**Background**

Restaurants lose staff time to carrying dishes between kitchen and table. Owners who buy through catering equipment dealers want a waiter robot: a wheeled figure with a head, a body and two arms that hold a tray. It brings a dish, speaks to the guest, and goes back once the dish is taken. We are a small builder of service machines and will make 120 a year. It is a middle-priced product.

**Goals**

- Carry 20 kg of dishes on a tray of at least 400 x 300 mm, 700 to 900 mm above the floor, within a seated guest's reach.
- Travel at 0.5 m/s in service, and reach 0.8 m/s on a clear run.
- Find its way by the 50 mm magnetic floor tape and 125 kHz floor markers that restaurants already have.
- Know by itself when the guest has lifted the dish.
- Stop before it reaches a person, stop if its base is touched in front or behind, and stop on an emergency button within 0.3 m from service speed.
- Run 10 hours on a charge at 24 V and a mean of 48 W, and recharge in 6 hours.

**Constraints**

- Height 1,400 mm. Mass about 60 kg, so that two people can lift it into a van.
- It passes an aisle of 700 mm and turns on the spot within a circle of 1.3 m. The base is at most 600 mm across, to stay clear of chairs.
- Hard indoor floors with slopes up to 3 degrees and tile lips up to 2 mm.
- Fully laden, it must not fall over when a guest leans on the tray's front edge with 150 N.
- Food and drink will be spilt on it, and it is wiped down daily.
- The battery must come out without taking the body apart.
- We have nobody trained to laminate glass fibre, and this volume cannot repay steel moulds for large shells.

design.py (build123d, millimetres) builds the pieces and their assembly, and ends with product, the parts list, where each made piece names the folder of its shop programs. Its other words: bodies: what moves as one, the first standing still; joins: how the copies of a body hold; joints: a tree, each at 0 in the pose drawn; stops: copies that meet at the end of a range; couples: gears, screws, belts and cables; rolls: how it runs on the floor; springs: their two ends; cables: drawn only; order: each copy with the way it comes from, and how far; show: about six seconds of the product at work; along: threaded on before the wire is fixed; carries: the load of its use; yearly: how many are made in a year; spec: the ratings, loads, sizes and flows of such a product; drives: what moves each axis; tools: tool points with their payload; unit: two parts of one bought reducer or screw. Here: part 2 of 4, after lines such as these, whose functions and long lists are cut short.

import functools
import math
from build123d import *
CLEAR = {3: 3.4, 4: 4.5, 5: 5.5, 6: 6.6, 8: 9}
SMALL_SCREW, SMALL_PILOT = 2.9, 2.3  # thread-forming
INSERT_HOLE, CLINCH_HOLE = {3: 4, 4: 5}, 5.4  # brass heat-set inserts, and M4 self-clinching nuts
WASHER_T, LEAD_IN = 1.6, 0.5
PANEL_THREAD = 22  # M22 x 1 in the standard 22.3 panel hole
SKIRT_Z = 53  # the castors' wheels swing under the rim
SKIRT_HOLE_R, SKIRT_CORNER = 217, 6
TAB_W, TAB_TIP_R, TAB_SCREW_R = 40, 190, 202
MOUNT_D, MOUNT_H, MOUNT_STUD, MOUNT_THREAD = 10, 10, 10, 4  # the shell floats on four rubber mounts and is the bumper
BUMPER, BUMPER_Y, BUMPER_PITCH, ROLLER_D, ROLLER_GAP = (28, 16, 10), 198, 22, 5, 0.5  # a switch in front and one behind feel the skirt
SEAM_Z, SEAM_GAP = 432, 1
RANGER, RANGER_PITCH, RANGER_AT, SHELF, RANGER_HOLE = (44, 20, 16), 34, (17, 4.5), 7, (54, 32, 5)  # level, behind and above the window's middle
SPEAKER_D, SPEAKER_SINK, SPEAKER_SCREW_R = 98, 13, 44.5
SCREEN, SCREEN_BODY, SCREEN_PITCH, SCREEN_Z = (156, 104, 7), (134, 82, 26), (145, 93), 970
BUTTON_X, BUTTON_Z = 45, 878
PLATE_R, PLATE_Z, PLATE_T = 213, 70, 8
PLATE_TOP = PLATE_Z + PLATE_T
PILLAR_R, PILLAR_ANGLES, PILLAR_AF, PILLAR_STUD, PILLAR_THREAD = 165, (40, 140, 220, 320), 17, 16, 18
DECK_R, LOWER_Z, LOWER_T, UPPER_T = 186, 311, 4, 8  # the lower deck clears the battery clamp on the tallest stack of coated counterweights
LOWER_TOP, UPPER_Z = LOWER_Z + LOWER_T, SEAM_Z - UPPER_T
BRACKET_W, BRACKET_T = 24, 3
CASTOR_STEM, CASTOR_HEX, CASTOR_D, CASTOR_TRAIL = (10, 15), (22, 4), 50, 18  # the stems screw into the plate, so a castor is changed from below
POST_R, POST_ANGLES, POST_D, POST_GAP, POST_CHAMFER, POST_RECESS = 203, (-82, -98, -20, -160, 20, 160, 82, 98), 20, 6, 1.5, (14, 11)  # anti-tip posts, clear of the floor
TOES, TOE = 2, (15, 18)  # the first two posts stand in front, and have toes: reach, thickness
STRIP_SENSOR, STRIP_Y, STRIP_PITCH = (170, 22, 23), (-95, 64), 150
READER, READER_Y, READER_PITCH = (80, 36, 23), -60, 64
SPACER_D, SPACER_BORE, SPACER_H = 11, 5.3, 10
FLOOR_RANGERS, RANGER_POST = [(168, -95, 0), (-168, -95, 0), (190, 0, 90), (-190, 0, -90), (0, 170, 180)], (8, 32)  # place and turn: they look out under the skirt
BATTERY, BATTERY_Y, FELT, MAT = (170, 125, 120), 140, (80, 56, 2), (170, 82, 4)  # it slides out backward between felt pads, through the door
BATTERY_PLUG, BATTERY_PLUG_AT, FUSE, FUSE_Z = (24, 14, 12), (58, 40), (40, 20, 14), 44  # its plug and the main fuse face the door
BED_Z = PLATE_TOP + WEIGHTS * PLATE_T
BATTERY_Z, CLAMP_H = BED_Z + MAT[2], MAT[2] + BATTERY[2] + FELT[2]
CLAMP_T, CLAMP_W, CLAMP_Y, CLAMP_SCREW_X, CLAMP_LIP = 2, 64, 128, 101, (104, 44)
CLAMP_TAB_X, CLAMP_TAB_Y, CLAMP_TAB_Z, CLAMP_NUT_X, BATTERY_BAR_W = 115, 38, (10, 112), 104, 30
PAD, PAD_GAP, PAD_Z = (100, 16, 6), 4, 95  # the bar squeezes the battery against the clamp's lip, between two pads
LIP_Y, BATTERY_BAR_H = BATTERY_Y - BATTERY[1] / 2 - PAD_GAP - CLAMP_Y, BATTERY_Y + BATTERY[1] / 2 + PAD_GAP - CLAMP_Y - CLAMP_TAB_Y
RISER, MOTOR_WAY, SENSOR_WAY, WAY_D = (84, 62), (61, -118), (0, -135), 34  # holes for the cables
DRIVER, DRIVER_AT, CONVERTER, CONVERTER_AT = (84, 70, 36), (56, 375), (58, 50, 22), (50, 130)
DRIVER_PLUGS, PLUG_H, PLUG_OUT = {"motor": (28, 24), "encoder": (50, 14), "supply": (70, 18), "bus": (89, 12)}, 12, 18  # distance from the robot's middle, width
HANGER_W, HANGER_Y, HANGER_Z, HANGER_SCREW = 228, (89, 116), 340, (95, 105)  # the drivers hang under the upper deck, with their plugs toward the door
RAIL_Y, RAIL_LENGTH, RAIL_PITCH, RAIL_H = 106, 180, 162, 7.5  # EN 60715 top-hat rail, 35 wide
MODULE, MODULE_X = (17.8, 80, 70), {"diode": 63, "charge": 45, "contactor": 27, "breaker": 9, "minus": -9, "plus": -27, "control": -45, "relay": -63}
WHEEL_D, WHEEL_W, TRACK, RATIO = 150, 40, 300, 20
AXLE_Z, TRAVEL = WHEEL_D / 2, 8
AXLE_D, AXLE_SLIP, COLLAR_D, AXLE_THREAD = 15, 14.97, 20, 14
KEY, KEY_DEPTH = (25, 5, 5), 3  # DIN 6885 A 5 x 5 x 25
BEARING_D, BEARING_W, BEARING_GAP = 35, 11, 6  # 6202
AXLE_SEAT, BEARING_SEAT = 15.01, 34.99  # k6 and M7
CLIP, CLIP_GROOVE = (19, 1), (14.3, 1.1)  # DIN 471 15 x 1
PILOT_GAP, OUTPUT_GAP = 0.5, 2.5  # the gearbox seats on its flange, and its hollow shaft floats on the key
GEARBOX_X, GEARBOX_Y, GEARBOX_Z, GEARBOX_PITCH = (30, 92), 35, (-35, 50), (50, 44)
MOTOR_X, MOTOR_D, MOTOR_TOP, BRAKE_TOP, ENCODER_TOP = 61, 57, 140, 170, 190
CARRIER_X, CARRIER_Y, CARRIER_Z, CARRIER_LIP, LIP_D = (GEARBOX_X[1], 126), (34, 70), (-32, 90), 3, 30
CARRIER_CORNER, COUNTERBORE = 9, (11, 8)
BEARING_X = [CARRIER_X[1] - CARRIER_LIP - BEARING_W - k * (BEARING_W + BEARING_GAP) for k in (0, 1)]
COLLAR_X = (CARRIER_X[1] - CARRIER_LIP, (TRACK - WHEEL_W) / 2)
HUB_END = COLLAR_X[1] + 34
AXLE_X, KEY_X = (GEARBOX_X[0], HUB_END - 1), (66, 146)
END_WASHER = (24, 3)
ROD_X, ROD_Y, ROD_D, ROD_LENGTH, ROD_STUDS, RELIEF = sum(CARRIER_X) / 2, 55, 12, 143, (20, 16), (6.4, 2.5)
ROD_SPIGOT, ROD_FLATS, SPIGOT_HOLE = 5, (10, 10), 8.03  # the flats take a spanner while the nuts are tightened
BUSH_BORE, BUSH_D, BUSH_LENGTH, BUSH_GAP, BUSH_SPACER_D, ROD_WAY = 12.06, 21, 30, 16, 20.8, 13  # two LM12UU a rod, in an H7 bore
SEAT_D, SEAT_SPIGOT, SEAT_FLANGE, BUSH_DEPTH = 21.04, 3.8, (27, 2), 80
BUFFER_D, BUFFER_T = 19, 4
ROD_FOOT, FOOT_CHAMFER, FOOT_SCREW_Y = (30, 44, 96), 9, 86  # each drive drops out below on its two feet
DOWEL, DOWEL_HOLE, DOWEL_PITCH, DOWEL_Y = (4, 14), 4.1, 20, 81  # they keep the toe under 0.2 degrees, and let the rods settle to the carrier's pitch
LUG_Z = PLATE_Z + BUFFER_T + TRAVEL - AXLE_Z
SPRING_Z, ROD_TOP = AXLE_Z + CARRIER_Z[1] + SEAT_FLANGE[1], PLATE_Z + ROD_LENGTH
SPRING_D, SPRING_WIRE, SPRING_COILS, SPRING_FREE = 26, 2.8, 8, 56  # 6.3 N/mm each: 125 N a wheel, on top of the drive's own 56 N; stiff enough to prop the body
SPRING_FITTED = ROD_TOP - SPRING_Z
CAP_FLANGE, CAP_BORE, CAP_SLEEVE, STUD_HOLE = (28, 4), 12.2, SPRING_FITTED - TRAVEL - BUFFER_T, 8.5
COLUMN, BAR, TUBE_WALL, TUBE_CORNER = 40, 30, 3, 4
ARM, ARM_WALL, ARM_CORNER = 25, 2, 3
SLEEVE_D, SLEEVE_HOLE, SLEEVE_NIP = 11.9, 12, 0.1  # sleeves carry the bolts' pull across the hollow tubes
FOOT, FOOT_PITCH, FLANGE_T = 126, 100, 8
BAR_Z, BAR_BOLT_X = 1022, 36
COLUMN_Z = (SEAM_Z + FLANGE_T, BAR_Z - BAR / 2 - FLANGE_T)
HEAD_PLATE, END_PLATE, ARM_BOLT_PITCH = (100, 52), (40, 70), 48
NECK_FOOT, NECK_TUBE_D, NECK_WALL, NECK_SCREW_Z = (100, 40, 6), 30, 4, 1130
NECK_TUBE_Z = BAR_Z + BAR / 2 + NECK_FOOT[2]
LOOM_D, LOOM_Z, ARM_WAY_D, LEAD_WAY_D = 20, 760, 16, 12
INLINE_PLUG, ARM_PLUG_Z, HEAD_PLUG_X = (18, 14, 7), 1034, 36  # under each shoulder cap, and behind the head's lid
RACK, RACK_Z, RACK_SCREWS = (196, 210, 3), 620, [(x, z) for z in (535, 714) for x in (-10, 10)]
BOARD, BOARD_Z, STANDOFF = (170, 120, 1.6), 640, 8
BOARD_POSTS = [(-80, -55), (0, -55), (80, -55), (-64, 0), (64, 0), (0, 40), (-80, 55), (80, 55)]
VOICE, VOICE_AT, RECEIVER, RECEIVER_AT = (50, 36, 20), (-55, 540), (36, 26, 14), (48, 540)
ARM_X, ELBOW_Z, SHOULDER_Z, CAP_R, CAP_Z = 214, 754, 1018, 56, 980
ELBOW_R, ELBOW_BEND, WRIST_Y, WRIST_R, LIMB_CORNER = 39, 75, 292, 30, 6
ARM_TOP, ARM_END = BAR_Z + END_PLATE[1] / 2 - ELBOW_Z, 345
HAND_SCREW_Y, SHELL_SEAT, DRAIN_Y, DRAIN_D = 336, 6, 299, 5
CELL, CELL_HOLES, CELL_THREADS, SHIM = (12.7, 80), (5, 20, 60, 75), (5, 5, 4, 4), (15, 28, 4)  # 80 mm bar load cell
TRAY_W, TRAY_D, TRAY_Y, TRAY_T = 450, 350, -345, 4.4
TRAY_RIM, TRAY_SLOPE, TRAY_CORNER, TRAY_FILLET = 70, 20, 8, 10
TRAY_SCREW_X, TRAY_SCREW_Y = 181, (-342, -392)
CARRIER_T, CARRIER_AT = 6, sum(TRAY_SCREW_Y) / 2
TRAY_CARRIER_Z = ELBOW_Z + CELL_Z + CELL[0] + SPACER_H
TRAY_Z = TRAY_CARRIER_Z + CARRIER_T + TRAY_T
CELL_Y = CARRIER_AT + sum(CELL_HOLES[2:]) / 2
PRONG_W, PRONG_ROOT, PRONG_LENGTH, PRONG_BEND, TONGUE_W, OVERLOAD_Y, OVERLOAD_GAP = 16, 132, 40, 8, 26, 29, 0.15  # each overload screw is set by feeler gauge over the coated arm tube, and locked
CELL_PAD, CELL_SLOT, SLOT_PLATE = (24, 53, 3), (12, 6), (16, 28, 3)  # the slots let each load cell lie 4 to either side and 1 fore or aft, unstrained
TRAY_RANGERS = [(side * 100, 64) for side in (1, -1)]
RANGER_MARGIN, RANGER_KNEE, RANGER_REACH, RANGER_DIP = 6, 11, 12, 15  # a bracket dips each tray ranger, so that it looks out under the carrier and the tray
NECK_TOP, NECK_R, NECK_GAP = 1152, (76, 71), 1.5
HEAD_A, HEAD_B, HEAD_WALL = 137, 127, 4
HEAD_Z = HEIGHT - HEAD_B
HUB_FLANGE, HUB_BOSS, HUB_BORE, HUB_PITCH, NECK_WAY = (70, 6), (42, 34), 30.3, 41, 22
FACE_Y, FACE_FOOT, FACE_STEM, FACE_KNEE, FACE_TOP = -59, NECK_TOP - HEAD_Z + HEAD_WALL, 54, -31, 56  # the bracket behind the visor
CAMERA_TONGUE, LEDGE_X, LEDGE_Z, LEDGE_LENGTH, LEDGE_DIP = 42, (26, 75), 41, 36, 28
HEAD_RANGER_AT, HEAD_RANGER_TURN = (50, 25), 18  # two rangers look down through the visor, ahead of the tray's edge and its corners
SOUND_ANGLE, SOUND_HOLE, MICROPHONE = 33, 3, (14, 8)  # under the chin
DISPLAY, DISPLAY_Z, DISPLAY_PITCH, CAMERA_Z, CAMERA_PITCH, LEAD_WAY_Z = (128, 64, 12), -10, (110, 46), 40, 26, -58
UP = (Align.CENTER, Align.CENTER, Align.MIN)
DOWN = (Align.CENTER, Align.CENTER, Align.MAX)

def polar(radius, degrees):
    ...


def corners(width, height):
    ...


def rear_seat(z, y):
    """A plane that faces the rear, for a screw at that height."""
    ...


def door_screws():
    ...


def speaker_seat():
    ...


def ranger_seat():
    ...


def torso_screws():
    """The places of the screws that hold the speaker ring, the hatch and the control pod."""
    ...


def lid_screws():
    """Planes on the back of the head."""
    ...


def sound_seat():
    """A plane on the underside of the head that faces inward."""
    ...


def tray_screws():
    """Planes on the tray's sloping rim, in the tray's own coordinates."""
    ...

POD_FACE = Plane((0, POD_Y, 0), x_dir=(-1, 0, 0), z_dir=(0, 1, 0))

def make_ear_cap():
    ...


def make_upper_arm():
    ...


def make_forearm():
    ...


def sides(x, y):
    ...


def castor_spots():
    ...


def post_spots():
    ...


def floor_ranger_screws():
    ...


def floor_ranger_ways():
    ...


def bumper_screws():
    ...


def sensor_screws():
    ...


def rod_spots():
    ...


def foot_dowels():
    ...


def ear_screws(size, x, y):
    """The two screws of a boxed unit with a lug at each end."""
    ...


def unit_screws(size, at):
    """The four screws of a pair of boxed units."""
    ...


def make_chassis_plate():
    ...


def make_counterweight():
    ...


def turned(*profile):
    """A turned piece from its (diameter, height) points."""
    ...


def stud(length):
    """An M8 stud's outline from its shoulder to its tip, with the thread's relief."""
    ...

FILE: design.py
def blind_thread(size, depth):
    """A tapped hole down from z = 0, with the drilled end under it."""
    core = size - {6: 1, 8: 1.2}[size]
    return turned((0, 0), (size, 0), (size, -depth), (core, -depth), (core, -depth - 4), (0, -depth - 4 - core * 0.3))


def make_lower_pillar():
    length = LOWER_Z - PLATE_TOP
    with BuildPart() as part:
        with BuildSketch():
            RegularPolygon(PILLAR_AF / 2, 6, major_radius=False)
        extrude(amount=length)
        with Locations((0, 0, length)):
            add(turned((0, 0), *stud(PILLAR_STUD)))
        with Locations(Rot(180, 0, 0)):
            add(blind_thread(8, PILLAR_THREAD), mode=Mode.SUBTRACT)
    return part.part


def make_upper_pillar():
    length = UPPER_Z - LOWER_TOP
    with BuildPart() as part:
        with BuildSketch():
            RegularPolygon(PILLAR_AF / 2, 6, major_radius=False)
        extrude(amount=length)
        with Locations(Rot(180, 0, 0), Pos(0, 0, length)):
            add(blind_thread(8, PILLAR_THREAD), mode=Mode.SUBTRACT)
    return part.part


def post_outline():
    return [(POST_D - 2 * POST_CHAMFER, 0), (POST_D, POST_CHAMFER), (POST_D, PLATE_Z - POST_GAP)]


def make_anti_tip_post():
    """Hangs under the plate's rim, and meets the floor once the robot leans. It also stops the skirt before a bumper switch bottoms."""
    (recess, deep), outside = POST_RECESS, post_outline()
    return turned(*outside, (CLEAR[8], outside[-1][1]), (CLEAR[8], deep), (recess, deep), (recess, 0))


def make_toe_post():
    """An anti-tip post for the front; its toe reaches out under the skirt."""
    (recess, deep), (reach, thick), high = POST_RECESS, TOE, PLATE_Z - POST_GAP
    with BuildPart() as part:
        with BuildSketch():
            with Locations((reach / 2, 0)):
                SlotOverall(POST_D + reach, POST_D)
        extrude(amount=thick)
        chamfer(part.edges().group_by(Axis.Z)[0], POST_CHAMFER)
        with BuildSketch(Plane.XY.offset(thick)):
            Circle(POST_D / 2)
        extrude(amount=high - thick)
        Cylinder(CLEAR[8] / 2, high, align=UP, mode=Mode.SUBTRACT)
        Cylinder(recess / 2, deep, align=UP, mode=Mode.SUBTRACT)
    return part.part


def folded(points, thickness, radius):
    """The section of a bent strip from the corners of its middle line."""
    with BuildSketch() as sketch:
        with BuildLine():
            FilletPolyline(*points, radius=radius + thickness / 2)
        trace(line_width=thickness)
    return sketch.sketch


def make_skirt_bracket():
    t, leg, drop = BRACKET_T, TAB_TIP_R - PILLAR_R - 7.5, PLATE_Z - SKIRT_Z + MOUNT_H
    section = folded([(-12, -t / 2), (leg, -t / 2), (leg, -drop - t / 2), (TAB_SCREW_R - PILLAR_R + 9, -drop - t / 2)], t, t)
    with BuildPart() as part:
        with BuildSketch(Plane.XZ):
            add(section)
        extrude(amount=BRACKET_W / 2, both=True)
        Cylinder(CLEAR[8] / 2, 10, mode=Mode.SUBTRACT)
        with Locations((TAB_SCREW_R - PILLAR_R, 0, -drop)):
            Cylinder(CLEAR[4] / 2, 10, mode=Mode.SUBTRACT)
    return part.part


def make_driver_hanger():
    t, (face, back) = BRACKET_T, HANGER_Y
    section = folded([(face - t / 2, HANGER_Z), (face - t / 2, UPPER_Z - t / 2), (back, UPPER_Z - t / 2)], t, t)
    with BuildPart() as part:
        with BuildSketch(Plane.YZ):
            add(section)
        extrude(amount=HANGER_W / 2, both=True)
        with Locations(*((x, y, UPPER_Z) for x, y in sides(*HANGER_SCREW))):
            Cylinder(CLEAR[5] / 2, 2 * t, mode=Mode.SUBTRACT)
        with Locations(*(rear_seat(z, face) * Pos(x, 0) for x, z in unit_screws(DRIVER, DRIVER_AT))):
            Cylinder(CLINCH_HOLE / 2, 2 * t, mode=Mode.SUBTRACT)
    return part.part


FUSE_SEAT = Plane((CLAMP_NUT_X, CLAMP_TAB_Y, FUSE_Z), x_dir=(0, 0, 1), z_dir=(0, 1, 0)).location  # on the clamp's left tab
BAR_SEAT = rear_seat(PAD_Z, CLAMP_TAB_Y).location  # across both tabs
LEG_X = BATTERY[0] / 2 + FELT[2] + CLAMP_T / 2


def hat(foot, high):
    """The section of a strap that spans the battery."""
    low, top = CLAMP_T / 2, high + CLAMP_T / 2
    return folded([(-foot, low), (-LEG_X, low), (-LEG_X, top), (LEG_X, top), (LEG_X, low), (foot, low)], CLAMP_T, CLAMP_T)


def make_battery_clamp():
    """A tunnel that stays on the counterweights. Its lip stops the battery in front, and its two tabs face the door."""
    t, (low, high) = CLAMP_T, CLAMP_TAB_Z
    top, front, rear = CLAMP_H + t / 2, LIP_Y - t / 2, CLAMP_TAB_Y - t / 2
    section, lip = hat(CLAMP_SCREW_X + 10, CLAMP_H), folded([(front, top - CLAMP_LIP[1]), (front, top), (0, top)], t, t)
    tabs = [folded([(side * LEG_X, 0), (side * LEG_X, rear), (side * CLAMP_TAB_X, rear)], t, t) for side in (1, -1)]
    with BuildPart() as part:
        with BuildSketch(Plane.XZ):
            add(section)
        extrude(amount=CLAMP_W / 2, both=True)
        with BuildSketch(Plane.YZ):
            add(lip)
        extrude(amount=CLAMP_LIP[0] / 2, both=True)
        with BuildSketch(Plane.XY.offset((low + high) / 2)):
            add(tabs)
        extrude(amount=(high - low) / 2, both=True)
        for seat, spots, d in ((Pos(0, 0, 0), sides(CLAMP_SCREW_X, 0), CLEAR[6]), (BAR_SEAT, sides(CLAMP_NUT_X, 0), CLINCH_HOLE), (FUSE_SEAT, ear_screws(FUSE, 0, 0), 3)):
            with Locations(*(seat * Pos(*spot) for spot in spots)):
                Cylinder(d / 2, 3 * t, mode=Mode.SUBTRACT)
    return part.part


def make_battery_bar():
    """Shuts the tunnel; its two screws face the door."""
    section = hat(CLAMP_TAB_X, BATTERY_BAR_H)
    with BuildPart() as part:
        with BuildSketch(Plane.XZ):
            add(section)
        extrude(amount=BATTERY_BAR_W / 2, both=True)
        with Locations(*sides(CLAMP_NUT_X, 0)):
            Cylinder(CLEAR[4] / 2, 3 * CLAMP_T, mode=Mode.SUBTRACT)
    return part.part


def make_battery_mat():
    with BuildPart() as part:
        with BuildSketch():
            RectangleRounded(*MAT[:2], 6)
        extrude(amount=MAT[2])
    return part.part


def make_battery_pad():
    with BuildPart() as part:
        with BuildSketch():
            RectangleRounded(*FELT[:2], 5)
        extrude(amount=FELT[2])
    return part.part


def make_lip_pad():
    with BuildPart() as part:
        with BuildSketch():
            RectangleRounded(*PAD[:2], 5)
        extrude(amount=PAD[2])
    return part.part


def ring(outside, bore, high):
    with BuildPart() as part:
        with BuildSketch():
            Circle(outside / 2)
            Circle(bore / 2, mode=Mode.SUBTRACT)
        extrude(amount=high)
    return part.part


def make_spacer():
    return ring(SPACER_D, SPACER_BORE, SPACER_H)


def make_ranger_post():
    return ring(RANGER_POST[0], CLEAR[3], RANGER_POST[1])


# ================================================================ Drive and suspension
def carrier_outline():
    (neck, lug), (low, top) = CARRIER_Y, CARRIER_Z
    with BuildSketch() as sketch:
        Polygon((neck, low), (neck, LUG_Z), (lug, LUG_Z), (lug, top), (-lug, top), (-lug, LUG_Z), (-neck, LUG_Z), (-neck, low), align=None)
        fillet(sketch.vertices().filter_by(lambda v: abs(v.X) == neck), CARRIER_CORNER)
    return sketch.sketch


def make_motor_carrier():
    inner, outer = (Plane.YZ.offset(x) for x in CARRIER_X)
    with BuildPart() as part:
        with BuildSketch(inner):
            add(carrier_outline())
            Circle(LIP_D / 2, mode=Mode.SUBTRACT)
            with Locations(*corners(*GEARBOX_PITCH)):
                Circle(CLEAR[6] / 2, mode=Mode.SUBTRACT)
        extrude(amount=CARRIER_X[1] - CARRIER_X[0])
        with Locations(inner):  # seat for two 6202 bearings and the gearbox's pilot
            Cylinder(BEARING_SEAT / 2, CARRIER_X[1] - CARRIER_X[0] - CARRIER_LIP, align=UP, mode=Mode.SUBTRACT)
            Cone(BEARING_SEAT / 2 + LEAD_IN, BEARING_SEAT / 2, LEAD_IN, align=UP, mode=Mode.SUBTRACT)
        with Locations(*(outer * Pos(*spot) for spot in corners(*GEARBOX_PITCH))):
            Cylinder(COUNTERBORE[0] / 2, COUNTERBORE[1], align=DOWN, mode=Mode.SUBTRACT)
        with Locations(*((ROD_X, y, CARRIER_Z[1]) for y in (-ROD_Y, ROD_Y))):
            Cylinder(ROD_WAY / 2, CARRIER_Z[1] - LUG_Z, align=DOWN, mode=Mode.SUBTRACT)
            Cylinder(BUSH_D / 2, BUSH_DEPTH, align=DOWN, mode=Mode.SUBTRACT)
            Cone(BUSH_D / 2, BUSH_D / 2 + LEAD_IN, LEAD_IN, align=DOWN, mode=Mode.SUBTRACT)
    return part.part


def axle_outlines():
    """From each end to the collar, as (diameter, distance from the robot's middle)."""
    (start, end), c = AXLE_X, LEAD_IN
    inner = [(AXLE_SLIP - 2 * c, start), (AXLE_SLIP, start + c), (AXLE_SLIP, BEARING_X[1] - 1), (AXLE_SEAT, BEARING_X[1]), (AXLE_SEAT, COLLAR_X[0]), (COLLAR_D, COLLAR_X[0])]
    outer = [(AXLE_SLIP - 2 * c, end), (AXLE_SLIP, end - c), (AXLE_SLIP, COLLAR_X[1]), (COLLAR_D, COLLAR_X[1])]
    return inner, outer


def make_axle():
    inner, outer = axle_outlines()
    with BuildPart() as part:
        add(turned((0, AXLE_X[0]), *inner, *outer[::-1], (0, AXLE_X[1])))
        with Locations((0, 0, AXLE_X[1])):
            add(blind_thread(6, AXLE_THREAD), mode=Mode.SUBTRACT)
        with Locations((0, 0, BEARING_X[1] - CLIP_GROOVE[1])):
            add(ring(COLLAR_D, *CLIP_GROOVE), mode=Mode.SUBTRACT)
        with BuildSketch(Plane.XZ.offset(KEY_DEPTH - AXLE_D / 2)):
            with Locations(*((0, x) for x in KEY_X)):
                SlotOverall(*KEY[:2], rotation=90)
        extrude(amount=-KEY[2], mode=Mode.SUBTRACT)
    return part.part


def make_inner_bearing_spacer():
    return ring(COLLAR_D - 1, AXLE_D + 0.1, BEARING_GAP)


def make_end_washer():
    return ring(END_WASHER[0], CLEAR[6], END_WASHER[1])


def make_bush_spacer():
    return ring(BUSH_SPACER_D, ROD_WAY, BUSH_GAP)


def seat_outline():
    return [(SEAT_D - 0.6, -SEAT_SPIGOT), (SEAT_D, LEAD_IN - SEAT_SPIGOT), (SEAT_D, 0), (SEAT_FLANGE[0], 0), SEAT_FLANGE]


def make_spring_seat():
    """Shuts the two ball bushings in, and takes the spring and the upper buffer."""
    return turned((ROD_WAY, -SEAT_SPIGOT), *seat_outline(), (ROD_WAY, SEAT_FLANGE[1]))


def make_guide_rod():
    (below, above), (across, long) = ROD_STUDS, ROD_FLATS
    foot = [(8, 0), (8, -ROD_SPIGOT), *((d, -ROD_SPIGOT - z) for d, z in stud(below - ROD_SPIGOT))]
    with BuildPart() as part:
        add(turned(*foot[::-1], (ROD_D, 0), (ROD_D, ROD_LENGTH - LEAD_IN), (ROD_D - 2 * LEAD_IN, ROD_LENGTH), *((d, ROD_LENGTH + z) for d, z in stud(above))))
        with Locations(*((0, side * (across + ROD_D) / 2, ROD_LENGTH) for side in (1, -1))):
            Box(ROD_D, ROD_D, long, align=DOWN, mode=Mode.SUBTRACT)
    return part.part


def make_rod_foot():
    wide, inner, outer = ROD_FOOT
    with BuildPart() as part:
        with BuildSketch() as plate:
            with Locations((0, inner)):
                Rectangle(wide, outer - inner, align=(Align.CENTER, Align.MIN))
            chamfer(plate.vertices().group_by(Axis.Y)[-1], FOOT_CHAMFER)
            fillet(plate.vertices(), 4)
            for spots, d in (([(0, ROD_Y)], SPIGOT_HOLE), ([(0, FOOT_SCREW_Y)], CLEAR[8]), (sides(DOWEL_PITCH / 2, DOWEL_Y), DOWEL_HOLE)):
                with Locations(*spots):
                    Circle(d / 2, mode=Mode.SUBTRACT)
        extrude(amount=PLATE_T)
    return part.part


def cap_outline():
    return [(BUFFER_D - 2 * LEAD_IN, -CAP_SLEEVE), (BUFFER_D, LEAD_IN - CAP_SLEEVE), (BUFFER_D, 0), (CAP_FLANGE[0], 0), CAP_FLANGE]


def make_spring_cap():
    return turned((CAP_BORE, -CAP_SLEEVE), *cap_outline(), (STUD_HOLE, CAP_FLANGE[1]), (STUD_HOLE, 0), (CAP_BORE, 0))


def make_buffer():
    return ring(BUFFER_D, CAP_BORE, BUFFER_T)


def make_spring():
    return ring(SPRING_D, SPRING_D - 2 * SPRING_WIRE, SPRING_FITTED)


# ================================================================ Frame
def square_tube(size, wall=TUBE_WALL, corner=TUBE_CORNER):
    with BuildSketch() as sketch:
        RectangleRounded(size, size, corner)
        RectangleRounded(size - 2 * wall, size - 2 * wall, corner - wall, mode=Mode.SUBTRACT)
    return sketch.sketch


def flange(width, length, thickness, *holes):
    """A plate with round corners; holes are (places, diameter)."""
    with BuildPart() as part:
        with BuildSketch():
            RectangleRounded(width, length, 6)
            for spots, d in holes:
                with Locations(*spots):
                    Circle(d / 2, mode=Mode.SUBTRACT)
        extrude(amount=thickness)
    return part.part


def make_column():
    with BuildPart() as part:
        with BuildSketch(Plane.XY.offset(COLUMN_Z[0])):
            add(square_tube(COLUMN))
        extrude(amount=COLUMN_Z[1] - COLUMN_Z[0])
        with Locations(rear_seat(LOOM_Z, 0)):
            Cylinder(LOOM_D / 2, COLUMN, align=UP, mode=Mode.SUBTRACT)
        with Locations(*(rear_seat(z, COLUMN / 2) * Pos(x, 0) for x, z in RACK_SCREWS)):
            Cylinder(3 / 2, 10, mode=Mode.SUBTRACT)
    return part.part


def make_column_foot():
    return flange(FOOT, FOOT, FLANGE_T, (corners(FOOT_PITCH, FOOT_PITCH), CLEAR[8]))


def make_column_head():
    return flange(*HEAD_PLATE, FLANGE_T, (sides(BAR_BOLT_X, 0), 8), ([(0, 0)], LOOM_D + 4))


def make_shoulder_bar():
    with BuildPart() as part:
        with BuildSketch(Plane.YZ):
            add(square_tube(BAR))
        extrude(amount=ARM_X - ARM / 2 - FLANGE_T, both=True)
        Cylinder(LOOM_D / 2, BAR + 2, mode=Mode.SUBTRACT)
        with Locations(*sides(BAR_BOLT_X, 0)):
            Cylinder(STUD_HOLE / 2, BAR + 2, mode=Mode.SUBTRACT)
            Cylinder(SLEEVE_HOLE / 2, BAR, align=UP, mode=Mode.SUBTRACT)
    return part.part


def make_bar_sleeve():
    return ring(SLEEVE_D, STUD_HOLE, BAR - TUBE_WALL)


def make_arm_sleeve():
    return ring(SLEEVE_D, STUD_HOLE, ARM - SLEEVE_NIP)


def make_shoulder_plate():
    """Its outer face is milled after welding, so that both arms lie parallel and at their span."""
    return flange(*END_PLATE, FLANGE_T, ([(0, -ARM_BOLT_PITCH / 2), (0, ARM_BOLT_PITCH / 2)], 8))


def make_neck_foot():
    return flange(*NECK_FOOT, (sides(BAR_BOLT_X, 0), CLEAR[8]), ([(0, 0)], ARM_WAY_D))


def make_neck_tube():
    with BuildPart() as part:
        with Locations((0, 0, NECK_TUBE_Z)):
            add(ring(NECK_TUBE_D, NECK_TUBE_D - 2 * NECK_WALL, NECK_TOP - HUB_FLANGE[1] - NECK_TUBE_Z))
        with Locations(rear_seat(NECK_SCREW_Z, NECK_TUBE_D / 2)):
            Cylinder(4 / 2, 10, mode=Mode.SUBTRACT)
    return part.part


def make_neck_hub():
    (wide, thick), (boss, long) = HUB_FLANGE, HUB_BOSS
    with BuildPart() as part:
        add(turned((NECK_WAY, 0), (wide, 0), (wide, -thick), (boss, -thick), (boss, LEAD_IN - long), (boss - 2 * LEAD_IN, -long),
                   (HUB_BORE + 2 * LEAD_IN, -long), (HUB_BORE, LEAD_IN - long), (HUB_BORE, -thick), (NECK_WAY, -thick)))
        with Locations(*corners(HUB_PITCH, HUB_PITCH)):
            Cylinder(CLEAR[4] / 2, thick, align=DOWN, mode=Mode.SUBTRACT)
        with Locations(rear_seat(NECK_SCREW_Z - NECK_TOP, 0)):
            Cylinder(CLEAR[4] / 2, boss, align=UP, mode=Mode.SUBTRACT)
    return part.part


def arm_holes():
    """Holes of the arm tube: place on its face, way in, diameter, depth. Those of 4 are tapped, for the hand and the shoulder cap."""
    bar, half = BAR_Z - ELBOW_Z, ARM / 2
    across = [((half, 0, bar + z), (-1, 0, 0), d, ARM) for z, d in ((-ARM_BOLT_PITCH / 2, SLEEVE_HOLE), (0, ARM_WAY_D), (ARM_BOLT_PITCH / 2, SLEEVE_HOLE))]
    behind = [((0, half, bar), (0, -1, 0), 4, ARM_WALL)]
    below = [((0, y, -half), (0, 0, 1), d, ARM_WALL) for y, d in ((-HAND_SCREW_Y, 4), *((CELL_Y - y, CLEAR[5]) for y in CELL_HOLES[:2]))]
    return across + behind + below


def make_arm_tube():
    with BuildPart() as part:
        with BuildLine(Plane.YZ):
            FilletPolyline((0, ARM_TOP), (0, 0), (-ARM_END, 0), radius=ELBOW_BEND)
        with BuildSketch(Plane.XY.offset(ARM_TOP)):
            add(square_tube(ARM, ARM_WALL, ARM_CORNER))
        sweep()
        for at, way, d, depth in arm_holes():
            with Locations(Plane(at, z_dir=way).offset(-1)):
                Cylinder(d / 2, depth + 2, align=UP, mode=Mode.SUBTRACT)
    return part.part


def make_cell_shim():
    pitch = CELL_HOLES[1] - CELL_HOLES[0]
    return flange(*SHIM, ([(0, -pitch / 2), (0, pitch / 2)], CLEAR[5]))


def make_slot_plate():
    """Bridges a pair of the tray carrier's slots, under the screws' heads."""
    pitch = CELL_HOLES[3] - CELL_HOLES[2]
    return flange(*SLOT_PLATE, ([(0, -pitch / 2), (0, pitch / 2)], CLEAR[4]))


def make_tray_carrier():
    """Two tongues stand on the load cells; four prongs are bent up under the tray's rim."""
    t, slope, pitch = CARRIER_T, math.radians(TRAY_SLOPE), CELL_HOLES[3] - CELL_HOLES[2]
    knee = TRAY_W / 2 - TRAY_RIM + (TRAY_T + t / 2) * math.tan(slope / 2)
    prong_y, tip = TRAY_SCREW_Y[0] - CARRIER_AT, (knee + PRONG_LENGTH * math.cos(slope), t / 2 + PRONG_LENGTH * math.sin(slope))
    section = folded([(-tip[0], tip[1]), (-knee, t / 2), (knee, t / 2), tip], t, PRONG_BEND)
    screws = [Pos(0, TRAY_Y - CARRIER_AT, t + TRAY_T) * screw.location for screw in tray_screws()]
    with BuildPart() as part:
        with BuildSketch() as plate:
            RectangleRounded(2 * PRONG_ROOT, 140, 12)
            Rectangle(2 * ARM_X, TONGUE_W)
            with Locations(*sides(ARM_X - 1, 9.5)):
                RectangleRounded(*CELL_PAD)
            with Locations(*corners(2 * ARM_X, pitch)):
                SlotOverall(*CELL_SLOT, mode=Mode.SUBTRACT)
            with Locations(*sides(58, -12)):
                RectangleRounded(84, 56, 15, mode=Mode.SUBTRACT)
        extrude(amount=t)
        for y in (-prong_y, prong_y):
            with BuildSketch(Plane.XZ.offset(-y)):
                add(section)
                Rectangle(2 * PRONG_ROOT, 4 * t, mode=Mode.SUBTRACT)
            extrude(amount=PRONG_W / 2, both=True)
        rangers = [p for x, y in TRAY_RANGERS for p in ((x - RANGER_PITCH / 2, y), (x + RANGER_PITCH / 2, y))]
        for spots, d in ((sides(ARM_X, OVERLOAD_Y), 4), (rangers, 3), (screws, 4)):
            with Locations(*spots):
                Cylinder(d / 2, 22, mode=Mode.SUBTRACT)
    return part.part


def bracket_seat():
    """Where a tray ranger hangs under its bracket."""
    return Pos(0, -RANGER_KNEE, -BRACKET_T / 2) * Rot(RANGER_DIP, 0, 0) * Pos(0, -RANGER_REACH, -BRACKET_T / 2)


def make_ranger_bracket():
    """Its foot lies under the tray carrier, and its tongue slopes down toward the front"""
    t, spots, (reach, drop) = BRACKET_T, sides(RANGER_PITCH / 2, 0), polar(RANGER_REACH + RANGER_MARGIN, RANGER_DIP)
    section = folded([(RANGER_MARGIN, -t / 2), (-RANGER_KNEE, -t / 2), (-RANGER_KNEE - reach, -t / 2 - drop)], t, t)
    with BuildPart() as part:
        with BuildSketch(Plane.YZ):
            add(section)
        extrude(amount=RANGER[0] / 2, both=True)
        for seat, d in ((Pos(0, 0, -t), CLEAR[3]), (bracket_seat(), 3)):
            with Locations(*(seat * Pos(*spot) for spot in spots)):
                Cylinder(d / 2, 2 * t + 1, mode=Mode.SUBTRACT)
    return part.part

def rack_screws():
    """On the board rack, seen from the hatch."""
    return [p for size, (x, z) in ((VOICE, VOICE_AT), (RECEIVER, RECEIVER_AT)) for p in ear_screws(size, -x, z - RACK_Z)]


def make_board_rack():
    posts = [(x, y + BOARD_Z - RACK_Z) for x, y in BOARD_POSTS]
    return flange(*RACK, ([(x, z - RACK_Z) for x, z in RACK_SCREWS], CLEAR[3]), (posts, 4.2), (rack_screws(), 3))


def make_main_board():
    with BuildPart() as part:
        with BuildSketch():
            Rectangle(*BOARD[:2])
            with Locations(*BOARD_POSTS):
                Circle(3.2 / 2, mode=Mode.SUBTRACT)
        extrude(amount=BOARD[2])
    return part.part


def face_screws():
    return [(x, y + DISPLAY_Z) for x, y in corners(*DISPLAY_PITCH)] + sides(CAMERA_PITCH / 2, CAMERA_Z)


def ledge_seats():
    """Where the head's rangers stand on the face bracket."""
    (x, along), knee = HEAD_RANGER_AT, Pos(0, FACE_Y + BRACKET_T / 2, LEDGE_Z) * Rot(LEDGE_DIP, 0, 0)
    return [knee * Pos(side * x, -along, BRACKET_T / 2) * Rot(0, 0, side * HEAD_RANGER_TURN) for side in (1, -1)]


def make_face_bracket():
    t, face, (inner, outer) = BRACKET_T, Plane.XZ.offset(-FACE_Y), LEDGE_X
    low, upright, (reach, drop) = FACE_FOOT + t / 2, FACE_Y + t / 2, polar(LEDGE_LENGTH, LEDGE_DIP)
    stem = folded([(FACE_STEM / 2, low), (FACE_KNEE, low), (upright, low + FACE_KNEE - upright), (upright, DISPLAY_Z)], t, t)
    ledge = folded([(upright, DISPLAY_Z), (upright, LEDGE_Z), (upright - reach, LEDGE_Z - drop)], t, t)
    with BuildPart() as part:
        with BuildSketch(Plane.YZ):
            add(stem)
        extrude(amount=FACE_STEM / 2, both=True)
        with BuildSketch(face):
            with Locations((0, DISPLAY_Z)):
                RectangleRounded(2 * outer, DISPLAY[1], 6)
                Rectangle(CAMERA_TONGUE, FACE_TOP - DISPLAY_Z, align=(Align.CENTER, Align.MIN))
        extrude(amount=-t)
        for side in (1, -1):
            with BuildSketch(Plane.YZ.offset(side * (inner + outer) / 2)):
                add(ledge)
            extrude(amount=(outer - inner) / 2, both=True)
        for plane, spots, d in ((face, face_screws(), CLEAR[3]), (face, [(0, DISPLAY_Z)], 30), (face, [(0, CAMERA_Z)], 12), (face, [(0, LEAD_WAY_Z)], LEAD_WAY_D),
                                (Plane.XY.offset(FACE_FOOT), corners(HUB_PITCH, HUB_PITCH), CLEAR[4]), (Plane.XY.offset(FACE_FOOT), [(0, 0)], NECK_WAY),
                                *((seat, sides(RANGER_PITCH / 2, 0), SMALL_PILOT) for seat in ledge_seats())):
            with Locations(*(plane * Pos(*spot) for spot in spots)):
                Cylinder(d / 2, 2 * t + 1, mode=Mode.SUBTRACT)
    return part.part


# ================================================================ Standard parts
def socket_screw(size, length):
    """ISO 4762"""
    head = {3: 5.5, 4: 7, 5: 8.5, 6: 10, 8: 13}[size]
    with BuildPart() as part:
        add(turned((0, -length), (0.8 * size, -length), (size, 0.5 - length), (size, 0), (head, 0), (head, 0.9 * size), (0.9 * head, size), (0, size)))
        with BuildSketch(Plane.XY.offset(size)):
            RegularPolygon(0.4 * size, 6, major_radius=False)
        extrude(amount=-0.55 * size, mode=Mode.SUBTRACT)
    return part.part


def button_screw(size, length):
    """ISO 7380"""
    head, high = {3: 5.7, 4: 7.6, 5: 9.5, 6: 10.5}[size], 0.55 * size
    with BuildPart() as part:
        add(turned((0, -length), (0.8 * size, -length), (size, 0.5 - length), (size, 0), (head, 0), (head, 0.15 * high), (0.85 * head, 0.5 * high), (0.8 * size, high), (0, high)))
        with BuildSketch(Plane.XY.offset(high)):
            RegularPolygon(0.31 * size, 6, major_radius=False)
        extrude(amount=-0.6 * high, mode=Mode.SUBTRACT)
    return part.part


def tapping_screw(size, length):
    head, high = 1.9 * size, 0.83 * size
    with BuildPart() as part:
        add(turned((0, -length), (0.2 * size, -length), (size, 0.8 * size - length), (size, 0), (head, 0), (head, 0.55 * high), (0.68 * head, high), (0, high)))
        with BuildSketch(Plane.XY.offset(high)):
            Rectangle(size, 0.2 * size)
            Rectangle(0.2 * size, size)
        extrude(amount=-0.5 * high, mode=Mode.SUBTRACT)
    return part.part


def nut(size, flats, high, collar=0):
    with BuildPart() as part:
        with BuildSketch():
            RegularPolygon(flats / 2, 6, major_radius=False)
        extrude(amount=high)
        if collar:
            Cylinder(0.46 * flats, high + collar, align=UP)
        Cylinder(size / 2, high + collar, align=UP, mode=Mode.SUBTRACT)
    return part.part


def heat_insert(size, length):
    return turned((size, 0), (INSERT_HOLE[size], 0), (INSERT_HOLE[size], -length), (size, -length))


def make_clinch_nut():
    return turned((4, -0.9), (CLINCH_HOLE, -0.9), (CLINCH_HOLE, 0), (7.9, 0), (7.9, 2), (4, 2))


def dowel(d, length):
    """ISO 2338"""
    return turned((0, 0), (0.8 * d, 0), (d, 0.1 * d), (d, length - 0.1 * d), (0.8 * d, length), (0, length))


def make_circlip():
    with BuildPart() as part:
        add(ring(CLIP[0], CLIP_GROOVE[0], CLIP[1]))
        Box(2, CLIP[0], CLIP[1], align=(Align.CENTER, Align.MIN, Align.MIN), mode=Mode.SUBTRACT)
    return part.part


def make_key():
    with BuildPart() as part:
        with BuildSketch():
            SlotOverall(*KEY[:2])
        extrude(amount=KEY[2])
    return part.part


def grommet(sheet, hole=WAY_D, lip=6, wall=2.5):
    bore, rim = hole - 2 * wall, hole + lip
    return turned((bore, -2), (rim, -2), (rim, 0), (hole, 0), (hole, sheet), (rim, sheet), (rim, sheet + 2), (bore, sheet + 2))


# ================================================================ Bought units
AXLE_FRAME = Plane.YZ.location  # z along the axle, y up


def keyed_bore(start, end):
    with BuildPart() as part:
        with BuildSketch(Plane.XY.offset(start)):
            Circle(AXLE_D / 2)
            Rectangle(KEY[1], AXLE_D / 2 + 2.3, align=(Align.CENTER, Align.MIN))
        extrude(amount=end - start)
    return part.part


def make_wheel_hub():
    start, rim = COLLAR_X[1], WHEEL_D - 24
    end, web = start + WHEEL_W, (start + 14, start + 24)
    with BuildPart() as part:
        add(turned((0, start), (38, start), (38, web[0]), (rim - 14, web[0]), (rim - 10, start), (rim, start), (rim, end), (rim - 10, end), (rim - 14, web[1]), (38, web[1]), (38, HUB_END), (0, HUB_END)))
        add(keyed_bore(start, end), mode=Mode.SUBTRACT)
        with Locations((0, 0, start)):
            with PolarLocations(37, 6):
                Cylinder(10, WHEEL_W, align=UP, mode=Mode.SUBTRACT)
    return part.part


def make_tyre():
    with BuildPart() as part:
        with Locations((0, 0, COLLAR_X[1])):
            add(ring(WHEEL_D, WHEEL_D - 24, WHEEL_W))
        fillet(part.edges().filter_by(GeomType.CIRCLE).group_by(SortBy.RADIUS)[-1], 5)
    return part.part


def output_outline(play=0):
    (start, end), crown = GEARBOX_X, (MOTOR_X + 9, MOTOR_X + 19)
    shaft, wheel = 25 + 2 * play, 56 + 8 * play
    return turned((0, start - 1), (shaft, start - 1), (shaft, crown[0] - play), (wheel, crown[0] - play), (wheel, crown[1] + play), (shaft, crown[1] + play), (shaft, end - 1), (21 + play, end - 1), (21 + play, BEARING_X[1] - OUTPUT_GAP), (0, BEARING_X[1] - OUTPUT_GAP))


def rotor_outline(play=0):
    """Pinion, magnets, brake disc and code disc on one shaft."""
    points, shaft = [(0, 14 - play)], 8 + 2 * play
    for d, low, top in ((16, 14, 29), (30, GEARBOX_Z[1] + 14, MOTOR_TOP - 14), (40, MOTOR_TOP + 12, MOTOR_TOP + 16), (26, BRAKE_TOP + 9, BRAKE_TOP + 10)):
        points += [(shaft, low - play)] * (low > 14) + [(d + 4 * play, low - play), (d + 4 * play, top + play), (shaft, top + play)]
    return turned(*points, (shaft, ENCODER_TOP - 5 + play), (0, ENCODER_TOP - 5 + play))


def make_gearbox():
    with BuildPart() as part:
        with BuildSketch(Plane.YZ.offset(GEARBOX_X[0])):
            with Locations((0, sum(GEARBOX_Z) / 2)):
                RectangleRounded(2 * GEARBOX_Y, GEARBOX_Z[1] - GEARBOX_Z[0], 4)
        extrude(amount=GEARBOX_X[1] - GEARBOX_X[0])
        with Locations(AXLE_FRAME):
            with Locations((0, 0, GEARBOX_X[1])):
                add(ring(BEARING_D - 0.04, LIP_D, BEARING_X[1] - PILOT_GAP - GEARBOX_X[1]))
            add(output_outline(0.05), mode=Mode.SUBTRACT)
            with Locations(*((x, y, GEARBOX_X[1]) for x, y in corners(*GEARBOX_PITCH))):
                Cylinder(6 / 2, 11, align=DOWN, mode=Mode.SUBTRACT)
        with Locations((MOTOR_X, 0, 0)):
            add(rotor_outline(0.05), mode=Mode.SUBTRACT)
    return part.part


def make_gearbox_output():
    with BuildPart() as part:
        add(output_outline())
        add(keyed_bore(0, BEARING_X[1]), mode=Mode.SUBTRACT)
    return part.part


def make_motor():
    with BuildPart() as part:
        with BuildSketch(Plane.XY.offset(GEARBOX_Z[1])):
            RectangleRounded(MOTOR_D + 3, MOTOR_D + 3, 5)
        extrude(amount=8)
        with Locations((0, 0, GEARBOX_Z[1])):
            Cylinder(MOTOR_D / 2, MOTOR_TOP - GEARBOX_Z[1], align=UP)
            with GridLocations(48, 48, 2, 2):
                Cylinder(4, 13, align=UP)
        add(rotor_outline(0.05), mode=Mode.SUBTRACT)
    return part.part


def motor_stage(d, low, top):
    with BuildPart() as part:
        with Locations((0, 0, low)):
            Cylinder(d / 2, top - low, align=UP)
        chamfer(part.edges().filter_by(GeomType.CIRCLE).sort_by(Axis.Z)[-1], 2)
        add(rotor_outline(0.05), mode=Mode.SUBTRACT)
    return part.part


def make_castor_stem():
    (d, long), (flats, high) = CASTOR_STEM, CASTOR_HEX
    with BuildPart() as part:
        with BuildSketch(Plane.XY.offset(PLATE_Z)):
            RegularPolygon(flats / 2, 6, major_radius=False)
        extrude(amount=-high)
        with Locations((0, 0, PLATE_Z)):
            add(turned((0, -8), (38, -8), (38, -high), (d, -high), (d, long - 1), (d - 2, long), (0, long)))
        with Locations((0, 0, PLATE_Z - 8)):
            add(turned((0, 0), (10.1, 0), (10.1, 3), (16.1, 3), (16.1, 6.1), (0, 6.1)), mode=Mode.SUBTRACT)
    return part.part


def make_castor_fork():
    crown, hub = PLATE_Z - 8, CASTOR_D / 2
    with BuildPart() as part:
        with Locations((0, 0, crown)):
            add(turned((0, -5), (38, -5), (38, 0), (10, 0), (10, 3.05), (16, 3.05), (16, 6), (0, 6)))
        for x in (10.5, -13):
            with BuildSketch(Plane.YZ.offset(x)):
                Polygon((-13, crown - 1), (CASTOR_TRAIL - 7, hub - 4), (CASTOR_TRAIL + 8, hub + 1), (13, crown - 1), align=None)
                with Locations((CASTOR_TRAIL, hub)):
                    Circle(8.2)
            extrude(amount=2.5)
        with Locations(Plane((0, CASTOR_TRAIL, hub), z_dir=(1, 0, 0))):
            Cylinder(4, 30)
    return part.part


def make_castor_wheel():
    with BuildPart() as part:
        with Locations((0, 0, -10)):
            add(ring(CASTOR_D, 8.06, 20))
        fillet(part.edges().filter_by(GeomType.CIRCLE).group_by(SortBy.RADIUS)[-1], 4)
    return part.part


def make_battery():
    with BuildPart() as part:
        Box(*BATTERY, align=UP)
        fillet(part.edges().filter_by(Axis.Z), 6)
        with Locations(rear_seat(BATTERY_PLUG_AT[1], BATTERY[1] / 2) * Pos(-BATTERY_PLUG_AT[0], 0)):
            Box(*BATTERY_PLUG, align=UP)
    return part.part


def make_skirt_mount():
    """A stud on top, a thread below."""
    return turned((0, MOUNT_THREAD), (4, MOUNT_THREAD), (4, 0), (MOUNT_D, 0), (MOUNT_D, MOUNT_H), (4, MOUNT_H), (4, MOUNT_H + MOUNT_STUD), (0, MOUNT_H + MOUNT_STUD))


def make_bumper_switch():
    """Hangs under z = 0, with its roller toward -y."""
    (long, wide, high), roller = BUMPER, BUMPER_Y + ROLLER_GAP + ROLLER_D / 2 - SKIRT_HOLE_R
    with BuildPart() as part:
        Box(long, wide, high, align=DOWN)
        with BuildSketch(Plane.XY.offset(-high / 2)):
            Polygon((0, roller), (long / 2 - 1, -wide / 2), (long / 2 - 3, -wide / 2), (0, roller + 1), align=None)
            with Locations((0, roller)):
                Circle(ROLLER_D / 2)
        extrude(amount=ROLLER_D / 2, both=True)
        with Locations(*sides(BUMPER_PITCH / 2, 0)):
            Cylinder(CLEAR[3] / 2, high, align=DOWN, mode=Mode.SUBTRACT)
    return part.part


def floor_sensor(size, pitch):
    with BuildPart() as part:
        Box(*size, align=DOWN)
        chamfer(part.edges().filter_by(Axis.X), 1.5)
        with Locations(*sides(pitch / 2, 0)):
            Cylinder(CLEAR[5] / 2, size[2], align=DOWN, mode=Mode.SUBTRACT)
    return part.part


def make_ranger():
    """Looks toward -y, and hangs under z = 0."""
    with BuildPart() as part:
        Box(*RANGER, align=DOWN)
        with Locations(Pos(0, -RANGER[1] / 2, -RANGER[2] / 2) * Rot(90, 0, 0)):  # emitter and receiver share one window
            Cylinder(5, 2, align=UP)
        with Locations(*sides(RANGER_PITCH / 2, 0)):
            Cylinder(CLEAR[3] / 2, RANGER[2], align=DOWN, mode=Mode.SUBTRACT)
    return part.part


def boxed_unit(size, screw, fins=0, lug=2):
    with BuildPart() as part:
        Box(*size, align=UP)
        Box(size[0] + 20, size[1] * 0.6, lug, align=UP)
        with Locations(*ear_screws(size, 0, 0)):
            Cylinder(CLEAR[screw] / 2, lug, align=UP, mode=Mode.SUBTRACT)
        if fins:
            with Locations((0, 0, size[2])):
                with GridLocations(size[0] / (fins + 1), 0, fins, 1):
                    Box(size[0] / (fins + 1) - 2.5, size[1], 7, align=DOWN, mode=Mode.SUBTRACT)
    return part.part


def make_motor_driver():
    """With its four plugs in their sockets."""
    with BuildPart() as part:
        add(boxed_unit(DRIVER, 4, 9))
        for x, wide in DRIVER_PLUGS.values():
            with Locations((DRIVER_AT[0] - x, 0, 0)):
                Box(wide, PLUG_H, DRIVER[2] + PLUG_OUT, align=UP)
    return part.part


def make_inline_plug():
    """Plugs and sockets, mated, in their clip."""
    long, wide, high = INLINE_PLUG
    with BuildPart() as part:
        Box(long, wide - 2, high - 1, align=UP)
        Box(long / 3, wide, high, align=UP)
    return part.part


def make_rail():
    with BuildPart() as part:
        with BuildSketch(Plane.YZ):
            Polygon((13.5, 0), (13.5, RAIL_H - 1), (17.5, RAIL_H - 1), (17.5, RAIL_H), (12.5, RAIL_H), (12.5, 1), (0, 1), (0, 0), align=None)
            mirror(about=Plane.YZ)
        extrude(amount=RAIL_LENGTH / 2, both=True)
        with Locations(*sides(RAIL_PITCH / 2, 0)):
            Cylinder(CLEAR[5] / 2, 4, mode=Mode.SUBTRACT)
    return part.part


def rail_module(nose, lever=0):
    """An 18 mm module that clips on the rail; its terminals are on its shoulders."""
    wide, long, high = MODULE
    with BuildPart() as part:
        with Locations((0, 0, RAIL_H - 4)):
            Box(wide, long, 44, align=UP)
            Box(wide, 45, nose, align=UP)
            if lever:
                Box(wide - 6, 10, nose + lever, align=UP)
            Box(wide, 34.2, 3, align=UP, mode=Mode.SUBTRACT)
        with Locations((0, 0, RAIL_H)):
            Box(wide, 35, 1, align=DOWN, mode=Mode.SUBTRACT)
    return part.part


def make_load_cell():
    side, length = CELL
    with BuildPart() as part:
        Box(side, length, side, align=(Align.CENTER, Align.MAX, Align.MIN))
        for y, size in zip(CELL_HOLES, CELL_THREADS):
            with Locations((0, -y, 0)):
                Cylinder(size / 2, side, align=UP, mode=Mode.SUBTRACT)
        with Locations(*(Plane((0, y - length / 2, side / 2), z_dir=(1, 0, 0)) for y in (-4, 4))):
            Cylinder(5, side, mode=Mode.SUBTRACT)
    return part.part


def make_speaker():
    with BuildPart() as part:
        with BuildSketch(Plane.XZ):
            with BuildLine():
                ThreePointArc((0, -6), (7, -7.5), (12, -12))
                Line((12, -12), (32, -1))
                ThreePointArc((32, -1), (35, 2), (38, 0))
                Polyline((38, 0), (SPEAKER_D / 2, 0), (SPEAKER_D / 2, -2), (39, -2), (22, -26), (30, -26), (30, -42), (0, -42), (0, -6))
            make_face()
        revolve(axis=Axis.Z)
        with Locations(*(polar(SPEAKER_SCREW_R, a) for a in (45, 135, 225, 315))):
            Cylinder(CLEAR[3] / 2, 2, align=DOWN, mode=Mode.SUBTRACT)
    return part.part


def make_touch_screen():
    with BuildPart() as part:
        add(flange(*SCREEN))
        Box(*SCREEN_BODY, align=DOWN)
        with Locations((0, 0, SCREEN[2])):
            Box(SCREEN_BODY[0] - 14, SCREEN_BODY[1] - 12, 1, align=DOWN, mode=Mode.SUBTRACT)
        with Locations(*corners(*SCREEN_PITCH)):
            Cylinder(3 / 2, 6, align=UP, mode=Mode.SUBTRACT)
    return part.part


def panel_part(*front):
    """A button or socket with an M22 body behind the panel."""
    return turned((0, -34), (20, -34), (20, -16), (PANEL_THREAD, -16), (PANEL_THREAD, 0), *front)


def make_display():
    with BuildPart() as part:
        Box(*DISPLAY, align=UP)
        with Locations(*corners(*DISPLAY_PITCH)):
            Cylinder(3 / 2, 7, align=UP, mode=Mode.SUBTRACT)
    return part.part


def make_microphone():
    wide, high = MICROPHONE
    return turned((0, 2), (5, 2), (5, 0), (wide, 0), (wide, high), (0, high))


def make_camera():
    with BuildPart() as part:
        Box(CAMERA_PITCH + 10, 28, 9, align=UP)
        Cylinder(7, 26, align=UP)
        with Locations(*sides(CAMERA_PITCH / 2, 0)):
            Cylinder(3 / 2, 7, align=UP, mode=Mode.SUBTRACT)
    return part.part


# ================================================================ Places
FLIP = Rot(180, 0, 0)
HALVES = [Rot(0, 0, 0), Rot(0, 0, 180)]  # left, right
DRIVES = [Pos(0, 0, AXLE_Z) * half for half in HALVES]
ELBOWS = [Pos(x, y, ELBOW_Z) for x, y in sides(ARM_X, 0)]
HEAD, TRAY, TRAY_CARRIER = Pos(0, 0, HEAD_Z), Pos(0, TRAY_Y, TRAY_Z), Pos(0, CARRIER_AT, TRAY_CARRIER_Z)
FACE = HEAD * Plane.XZ.offset(-FACE_Y).location
RACK_SEAT = rear_seat(RACK_Z, COLUMN / 2).location
BOARD_SEAT = rear_seat(BOARD_Z, COLUMN / 2 + STANDOFF).location
MICROPHONE_SEAT = HEAD * sound_seat().offset(HEAD_WALL + 0.2).location
CLAMP_BED = Pos(0, CLAMP_Y, BED_Z)
HANGER_FACE = rear_seat(0, HANGER_Y[0]).location
HEAD_PLUG = FACE * Pos(HEAD_PLUG_X, DISPLAY_Z, -BRACKET_T) * FLIP * Rot(0, 0, 90)
SENSOR_Z = PLATE_Z - SPACER_H
ROD_FOOT_Z = PLATE_Z - PLATE_T
BUFFER_Z = (PLATE_Z, ROD_TOP - CAP_SLEEVE - BUFFER_T)


def at(spots, z, turn=Rot(0, 0, 0), frame=Pos(0, 0, 0)):
    return [frame * Pos(x, y, z) * turn for x, y in spots]


def each(frames, *places):
    return [frame * place for frame in frames for place in places]


def on_axles(*stations, turn=Rot(0, 0, 0)):
    return each(DRIVES, *(AXLE_FRAME * Pos(0, 0, x) * turn for x in stations))


def rail_place(name):
    return Pos(MODULE_X[name], RAIL_Y, SEAM_Z)


def felt_places():
    """Inside the battery clamp: under its top and on its two legs."""
    leg = Pos(LEG_X - CLAMP_T / 2, 0, CLAMP_H / 2) * Rot(0, -90, 0)
    return each([CLAMP_BED], Pos(0, 0, CLAMP_H) * FLIP, *each(HALVES, leg))


def pad_places():
    """On the battery clamp's lip, and inside the battery bar."""
    return each([CLAMP_BED], rear_seat(PAD_Z, LIP_Y).location, BAR_SEAT * Pos(0, 0, BATTERY_BAR_H) * FLIP)


def ranger_bracket_places():
    return at(TRAY_RANGERS, 0, frame=TRAY_CARRIER)


def ranger_places():
    """Behind the window, under the tray, under the chassis, and behind the visor."""
    floor = [Pos(x, y, PLATE_Z - RANGER_POST[1]) * Rot(0, 0, turn) for x, y, turn in FLOOR_RANGERS]
    return [ranger_seat(), *each(ranger_bracket_places(), bracket_seat()), *floor, *(HEAD * seat * Rot(0, 180, 0) for seat in ledge_seats())]


def cover_places(thin=0, pod=0, door=0):
    """Hatch, control pod, head lid and battery door: at the skin, or so far over it."""
    _, hatch_seats, pod_seats = torso_screws()
    over = lambda seats, high: [seat.offset(high).location for seat in seats]
    return over(hatch_seats, thin) + over(pod_seats, pod) + each([HEAD], *over(lid_screws(), thin)) + over(door_screws(), door)


def shell_screw_places(out):
    """Hand and shoulder cap of each arm, so far outside the arm tube."""
    return each(ELBOWS, Pos(0, -HAND_SCREW_Y, -ARM / 2 - out) * FLIP, rear_seat(BAR_Z - ELBOW_Z, ARM / 2 + out).location)


def arm_bolt_places(out):
    return each(HALVES, *(Pos(ARM_X + ARM / 2 + out, 0, BAR_Z + z) * AXLE_FRAME for z in (-ARM_BOLT_PITCH / 2, ARM_BOLT_PITCH / 2)))


def panel_places():
    """Stop button, power button, charging socket."""
    return at([*sides(BUTTON_X, BUTTON_Z), (0, BUTTON_Z)], 0, frame=POD_FACE.location)


if __name__ == "__main__":
    cell_spots, rod_lugs = corners(2 * ARM_X, CELL_HOLES[3] - CELL_HOLES[2]), [(ROD_X, -ROD_Y), (ROD_X, ROD_Y)]
    speaker_place, screen_place = speaker_seat().offset(-SPEAKER_SINK).location, POD_FACE.location * Pos(0, SCREEN_Z)
    rangers, panel_parts = ranger_places(), panel_places()
    ranger_screws = at(sides(RANGER_PITCH / 2, 0), -RANGER[2], FLIP)
    pillar, post, bracket, spacer, rod, spring_seat, cap, buffer, spring = (make() for make in (
        make_lower_pillar, make_upper_pillar, make_skirt_bracket, make_spacer, make_guide_rod, make_spring_seat, make_spring_cap, make_buffer, make_spring))
    carrier, axle, key, end_washer, hub, tyre, gearbox, output, motor = (make() for make in (
        make_motor_carrier, make_axle, make_key, make_end_washer, make_wheel_hub, make_tyre, make_gearbox, make_gearbox_output, make_motor))
    circlip, inner_spacer, bush_spacer, castor_stem, castor_fork, castor_wheel, shoulder_plate = (make() for make in (
        make_circlip, make_inner_bearing_spacer, make_bush_spacer, make_castor_stem, make_castor_fork, make_castor_wheel, make_shoulder_plate))
    arm_tube, upper_arm, forearm, shim, cell, ear, ranger = (make() for make in (
        make_arm_tube, make_upper_arm, make_forearm, make_cell_shim, make_load_cell, make_ear_cap, make_ranger))
    rotor, brake, encoder = rotor_outline(), motor_stage(MOTOR_D - 1, MOTOR_TOP, BRAKE_TOP), motor_stage(44, BRAKE_TOP, ENCODER_TOP)
    inner_ring, outer_ring = ring(21.4, AXLE_D, BEARING_W), ring(BEARING_D, 21.46, BEARING_W)
    strip_sensor, driver = floor_sensor(STRIP_SENSOR, STRIP_PITCH), make_motor_driver()
    standoff, panel_nut, lock_nut, thin_nut = ring(4.2, 3, STANDOFF), nut(PANEL_THREAD, 27, 4), nut(8, 13, 6.8, 2.4), nut(4, 7, 2)
    washer_6, washer_8, deck_grommet, set_screw = ring(12, 6.4, WASHER_T), ring(16, 8.4, WASHER_T), grommet(LOWER_T), turned((0, -12), (3.1, -12), (4, -11.5), (4, 0), (0, 0))
    top_grommet, felt, lip_pad, ranger_post, arm_plug = grommet(UPPER_T), make_battery_pad(), make_lip_pad(), make_ranger_post(), make_inline_plug()
    bush, foot_dowel, slot_plate, ranger_grommet = ring(BUSH_D, BUSH_BORE, BUSH_LENGTH), dowel(*DOWEL), make_slot_plate(), grommet(PLATE_T, LEAD_WAY_D, 3, 1.2)
    tip_post, toe_post, mount, bumper_switch, bar_nuts = make_anti_tip_post(), make_toe_post(), make_skirt_mount(), make_bumper_switch(), sides(CLAMP_NUT_X, 0)
    driver_screws, converter_screws, bush_z = unit_screws(DRIVER, DRIVER_AT), unit_screws(CONVERTER, CONVERTER_AT), CARRIER_Z[1] - BUSH_DEPTH
    weight, bar_sleeve, arm_sleeve, clinch_nut, hub_nut = make_counterweight(), make_bar_sleeve(), make_arm_sleeve(), make_clinch_nut(), nut(4, 7, 3.2, 1.8)
    arm_grommet, branch_fuse, ranger_bracket = grommet(ARM_WALL, ARM_WAY_D, 3, 1.2), rail_module(66, 3), make_ranger_bracket()
    rod_foot, tab_spots, ring_seats = make_rod_foot(), [polar(TAB_SCREW_R, a) for a in PILLAR_ANGLES], torso_screws()[0]
    screw = {(d, n): socket_screw(d, n) for d, n in ((3, 20), (3, 25), (3, 55), (4, 10), (4, 20), (4, 30), (5, 40), (6, 16), (6, 35), (6, 110), (8, 16), (8, 20), (8, 25), (8, 30), (8, 35), (8, 45), (8, 60))}
    button = {(d, n): button_screw(d, n) for d, n in ((3, 6), (3, 8), (3, 10), (4, 6), (4, 8), (4, 10), (5, 8), (5, 10), (5, 16), (6, 12))}
    tapping = {n: tapping_screw(SMALL_SCREW, n) for n in (9.5, 22)}
    insert = {(d, n): heat_insert(d, n) for d, n in ((3, 3), (3, 4), (4, 5))}
    assembly = Compound(children=[
        Pos(0, 0, PLATE_Z) * make_chassis_plate(),  # Chassis plate-1
        *[place * castor_stem for place in at(castor_spots(), 0)],  # Castor stem
        *[place * castor_fork for place in at(castor_spots(), 0)],  # Castor fork
        *[place * castor_wheel for place in at(castor_spots(), CASTOR_D / 2, Pos(0, CASTOR_TRAIL) * AXLE_FRAME)],  # Castor wheel
        *[place * tip_post for place in at(post_spots()[TOES:], POST_GAP)],  # Anti tip post
        *[Rot(0, 0, angle) * Pos(POST_R, 0, POST_GAP) * toe_post for angle in POST_ANGLES[:TOES]],  # Toe post
        *[place * screw[8, 60] for place in at(post_spots(), POST_GAP + POST_RECESS[1], FLIP)],  # Post screw
        *[place * spacer for place in at(sensor_screws(), SENSOR_Z) + at(cell_spots, -SPACER_H, frame=TRAY_CARRIER) + at(bumper_screws(), SENSOR_Z)],  # Spacer
        *[place * bumper_switch for place in each(HALVES, Pos(0, -BUMPER_Y, SENSOR_Z))],  # Bumper switch
        *[place * screw[3, 25] for place in at(bumper_screws(), SENSOR_Z - BUMPER[2], FLIP)],  # Bumper screw
        *[Pos(0, y, SENSOR_Z) * strip_sensor for y in STRIP_Y],  # Strip sensor
        Pos(0, READER_Y, SENSOR_Z) * floor_sensor(READER, READER_PITCH),  # Marker reader-1
        *[place * screw[5, 40] for place in at(sensor_screws(), SENSOR_Z - READER[2], FLIP)],  # Sensor screw
        Pos(*SENSOR_WAY, PLATE_Z) * grommet(PLATE_T),  # Chassis grommet-1
        *[place * ranger_grommet for place in at(floor_ranger_ways(), PLATE_Z)],  # Ranger grommet
        *[place * ranger_post for place in at(floor_ranger_screws(), PLATE_Z - RANGER_POST[1])],  # Ranger post
        *[place * rod for place in at(rod_spots(), PLATE_Z)],  # Guide rod
        *[place * rod_foot for place in each(HALVES, Pos(ROD_X, 0, ROD_FOOT_Z) * HALVES[1], Pos(ROD_X, 0, ROD_FOOT_Z))],  # Rod foot
        *[place * foot_dowel for place in at(foot_dowels(), PLATE_Z - DOWEL[1] / 2)],  # Foot dowel
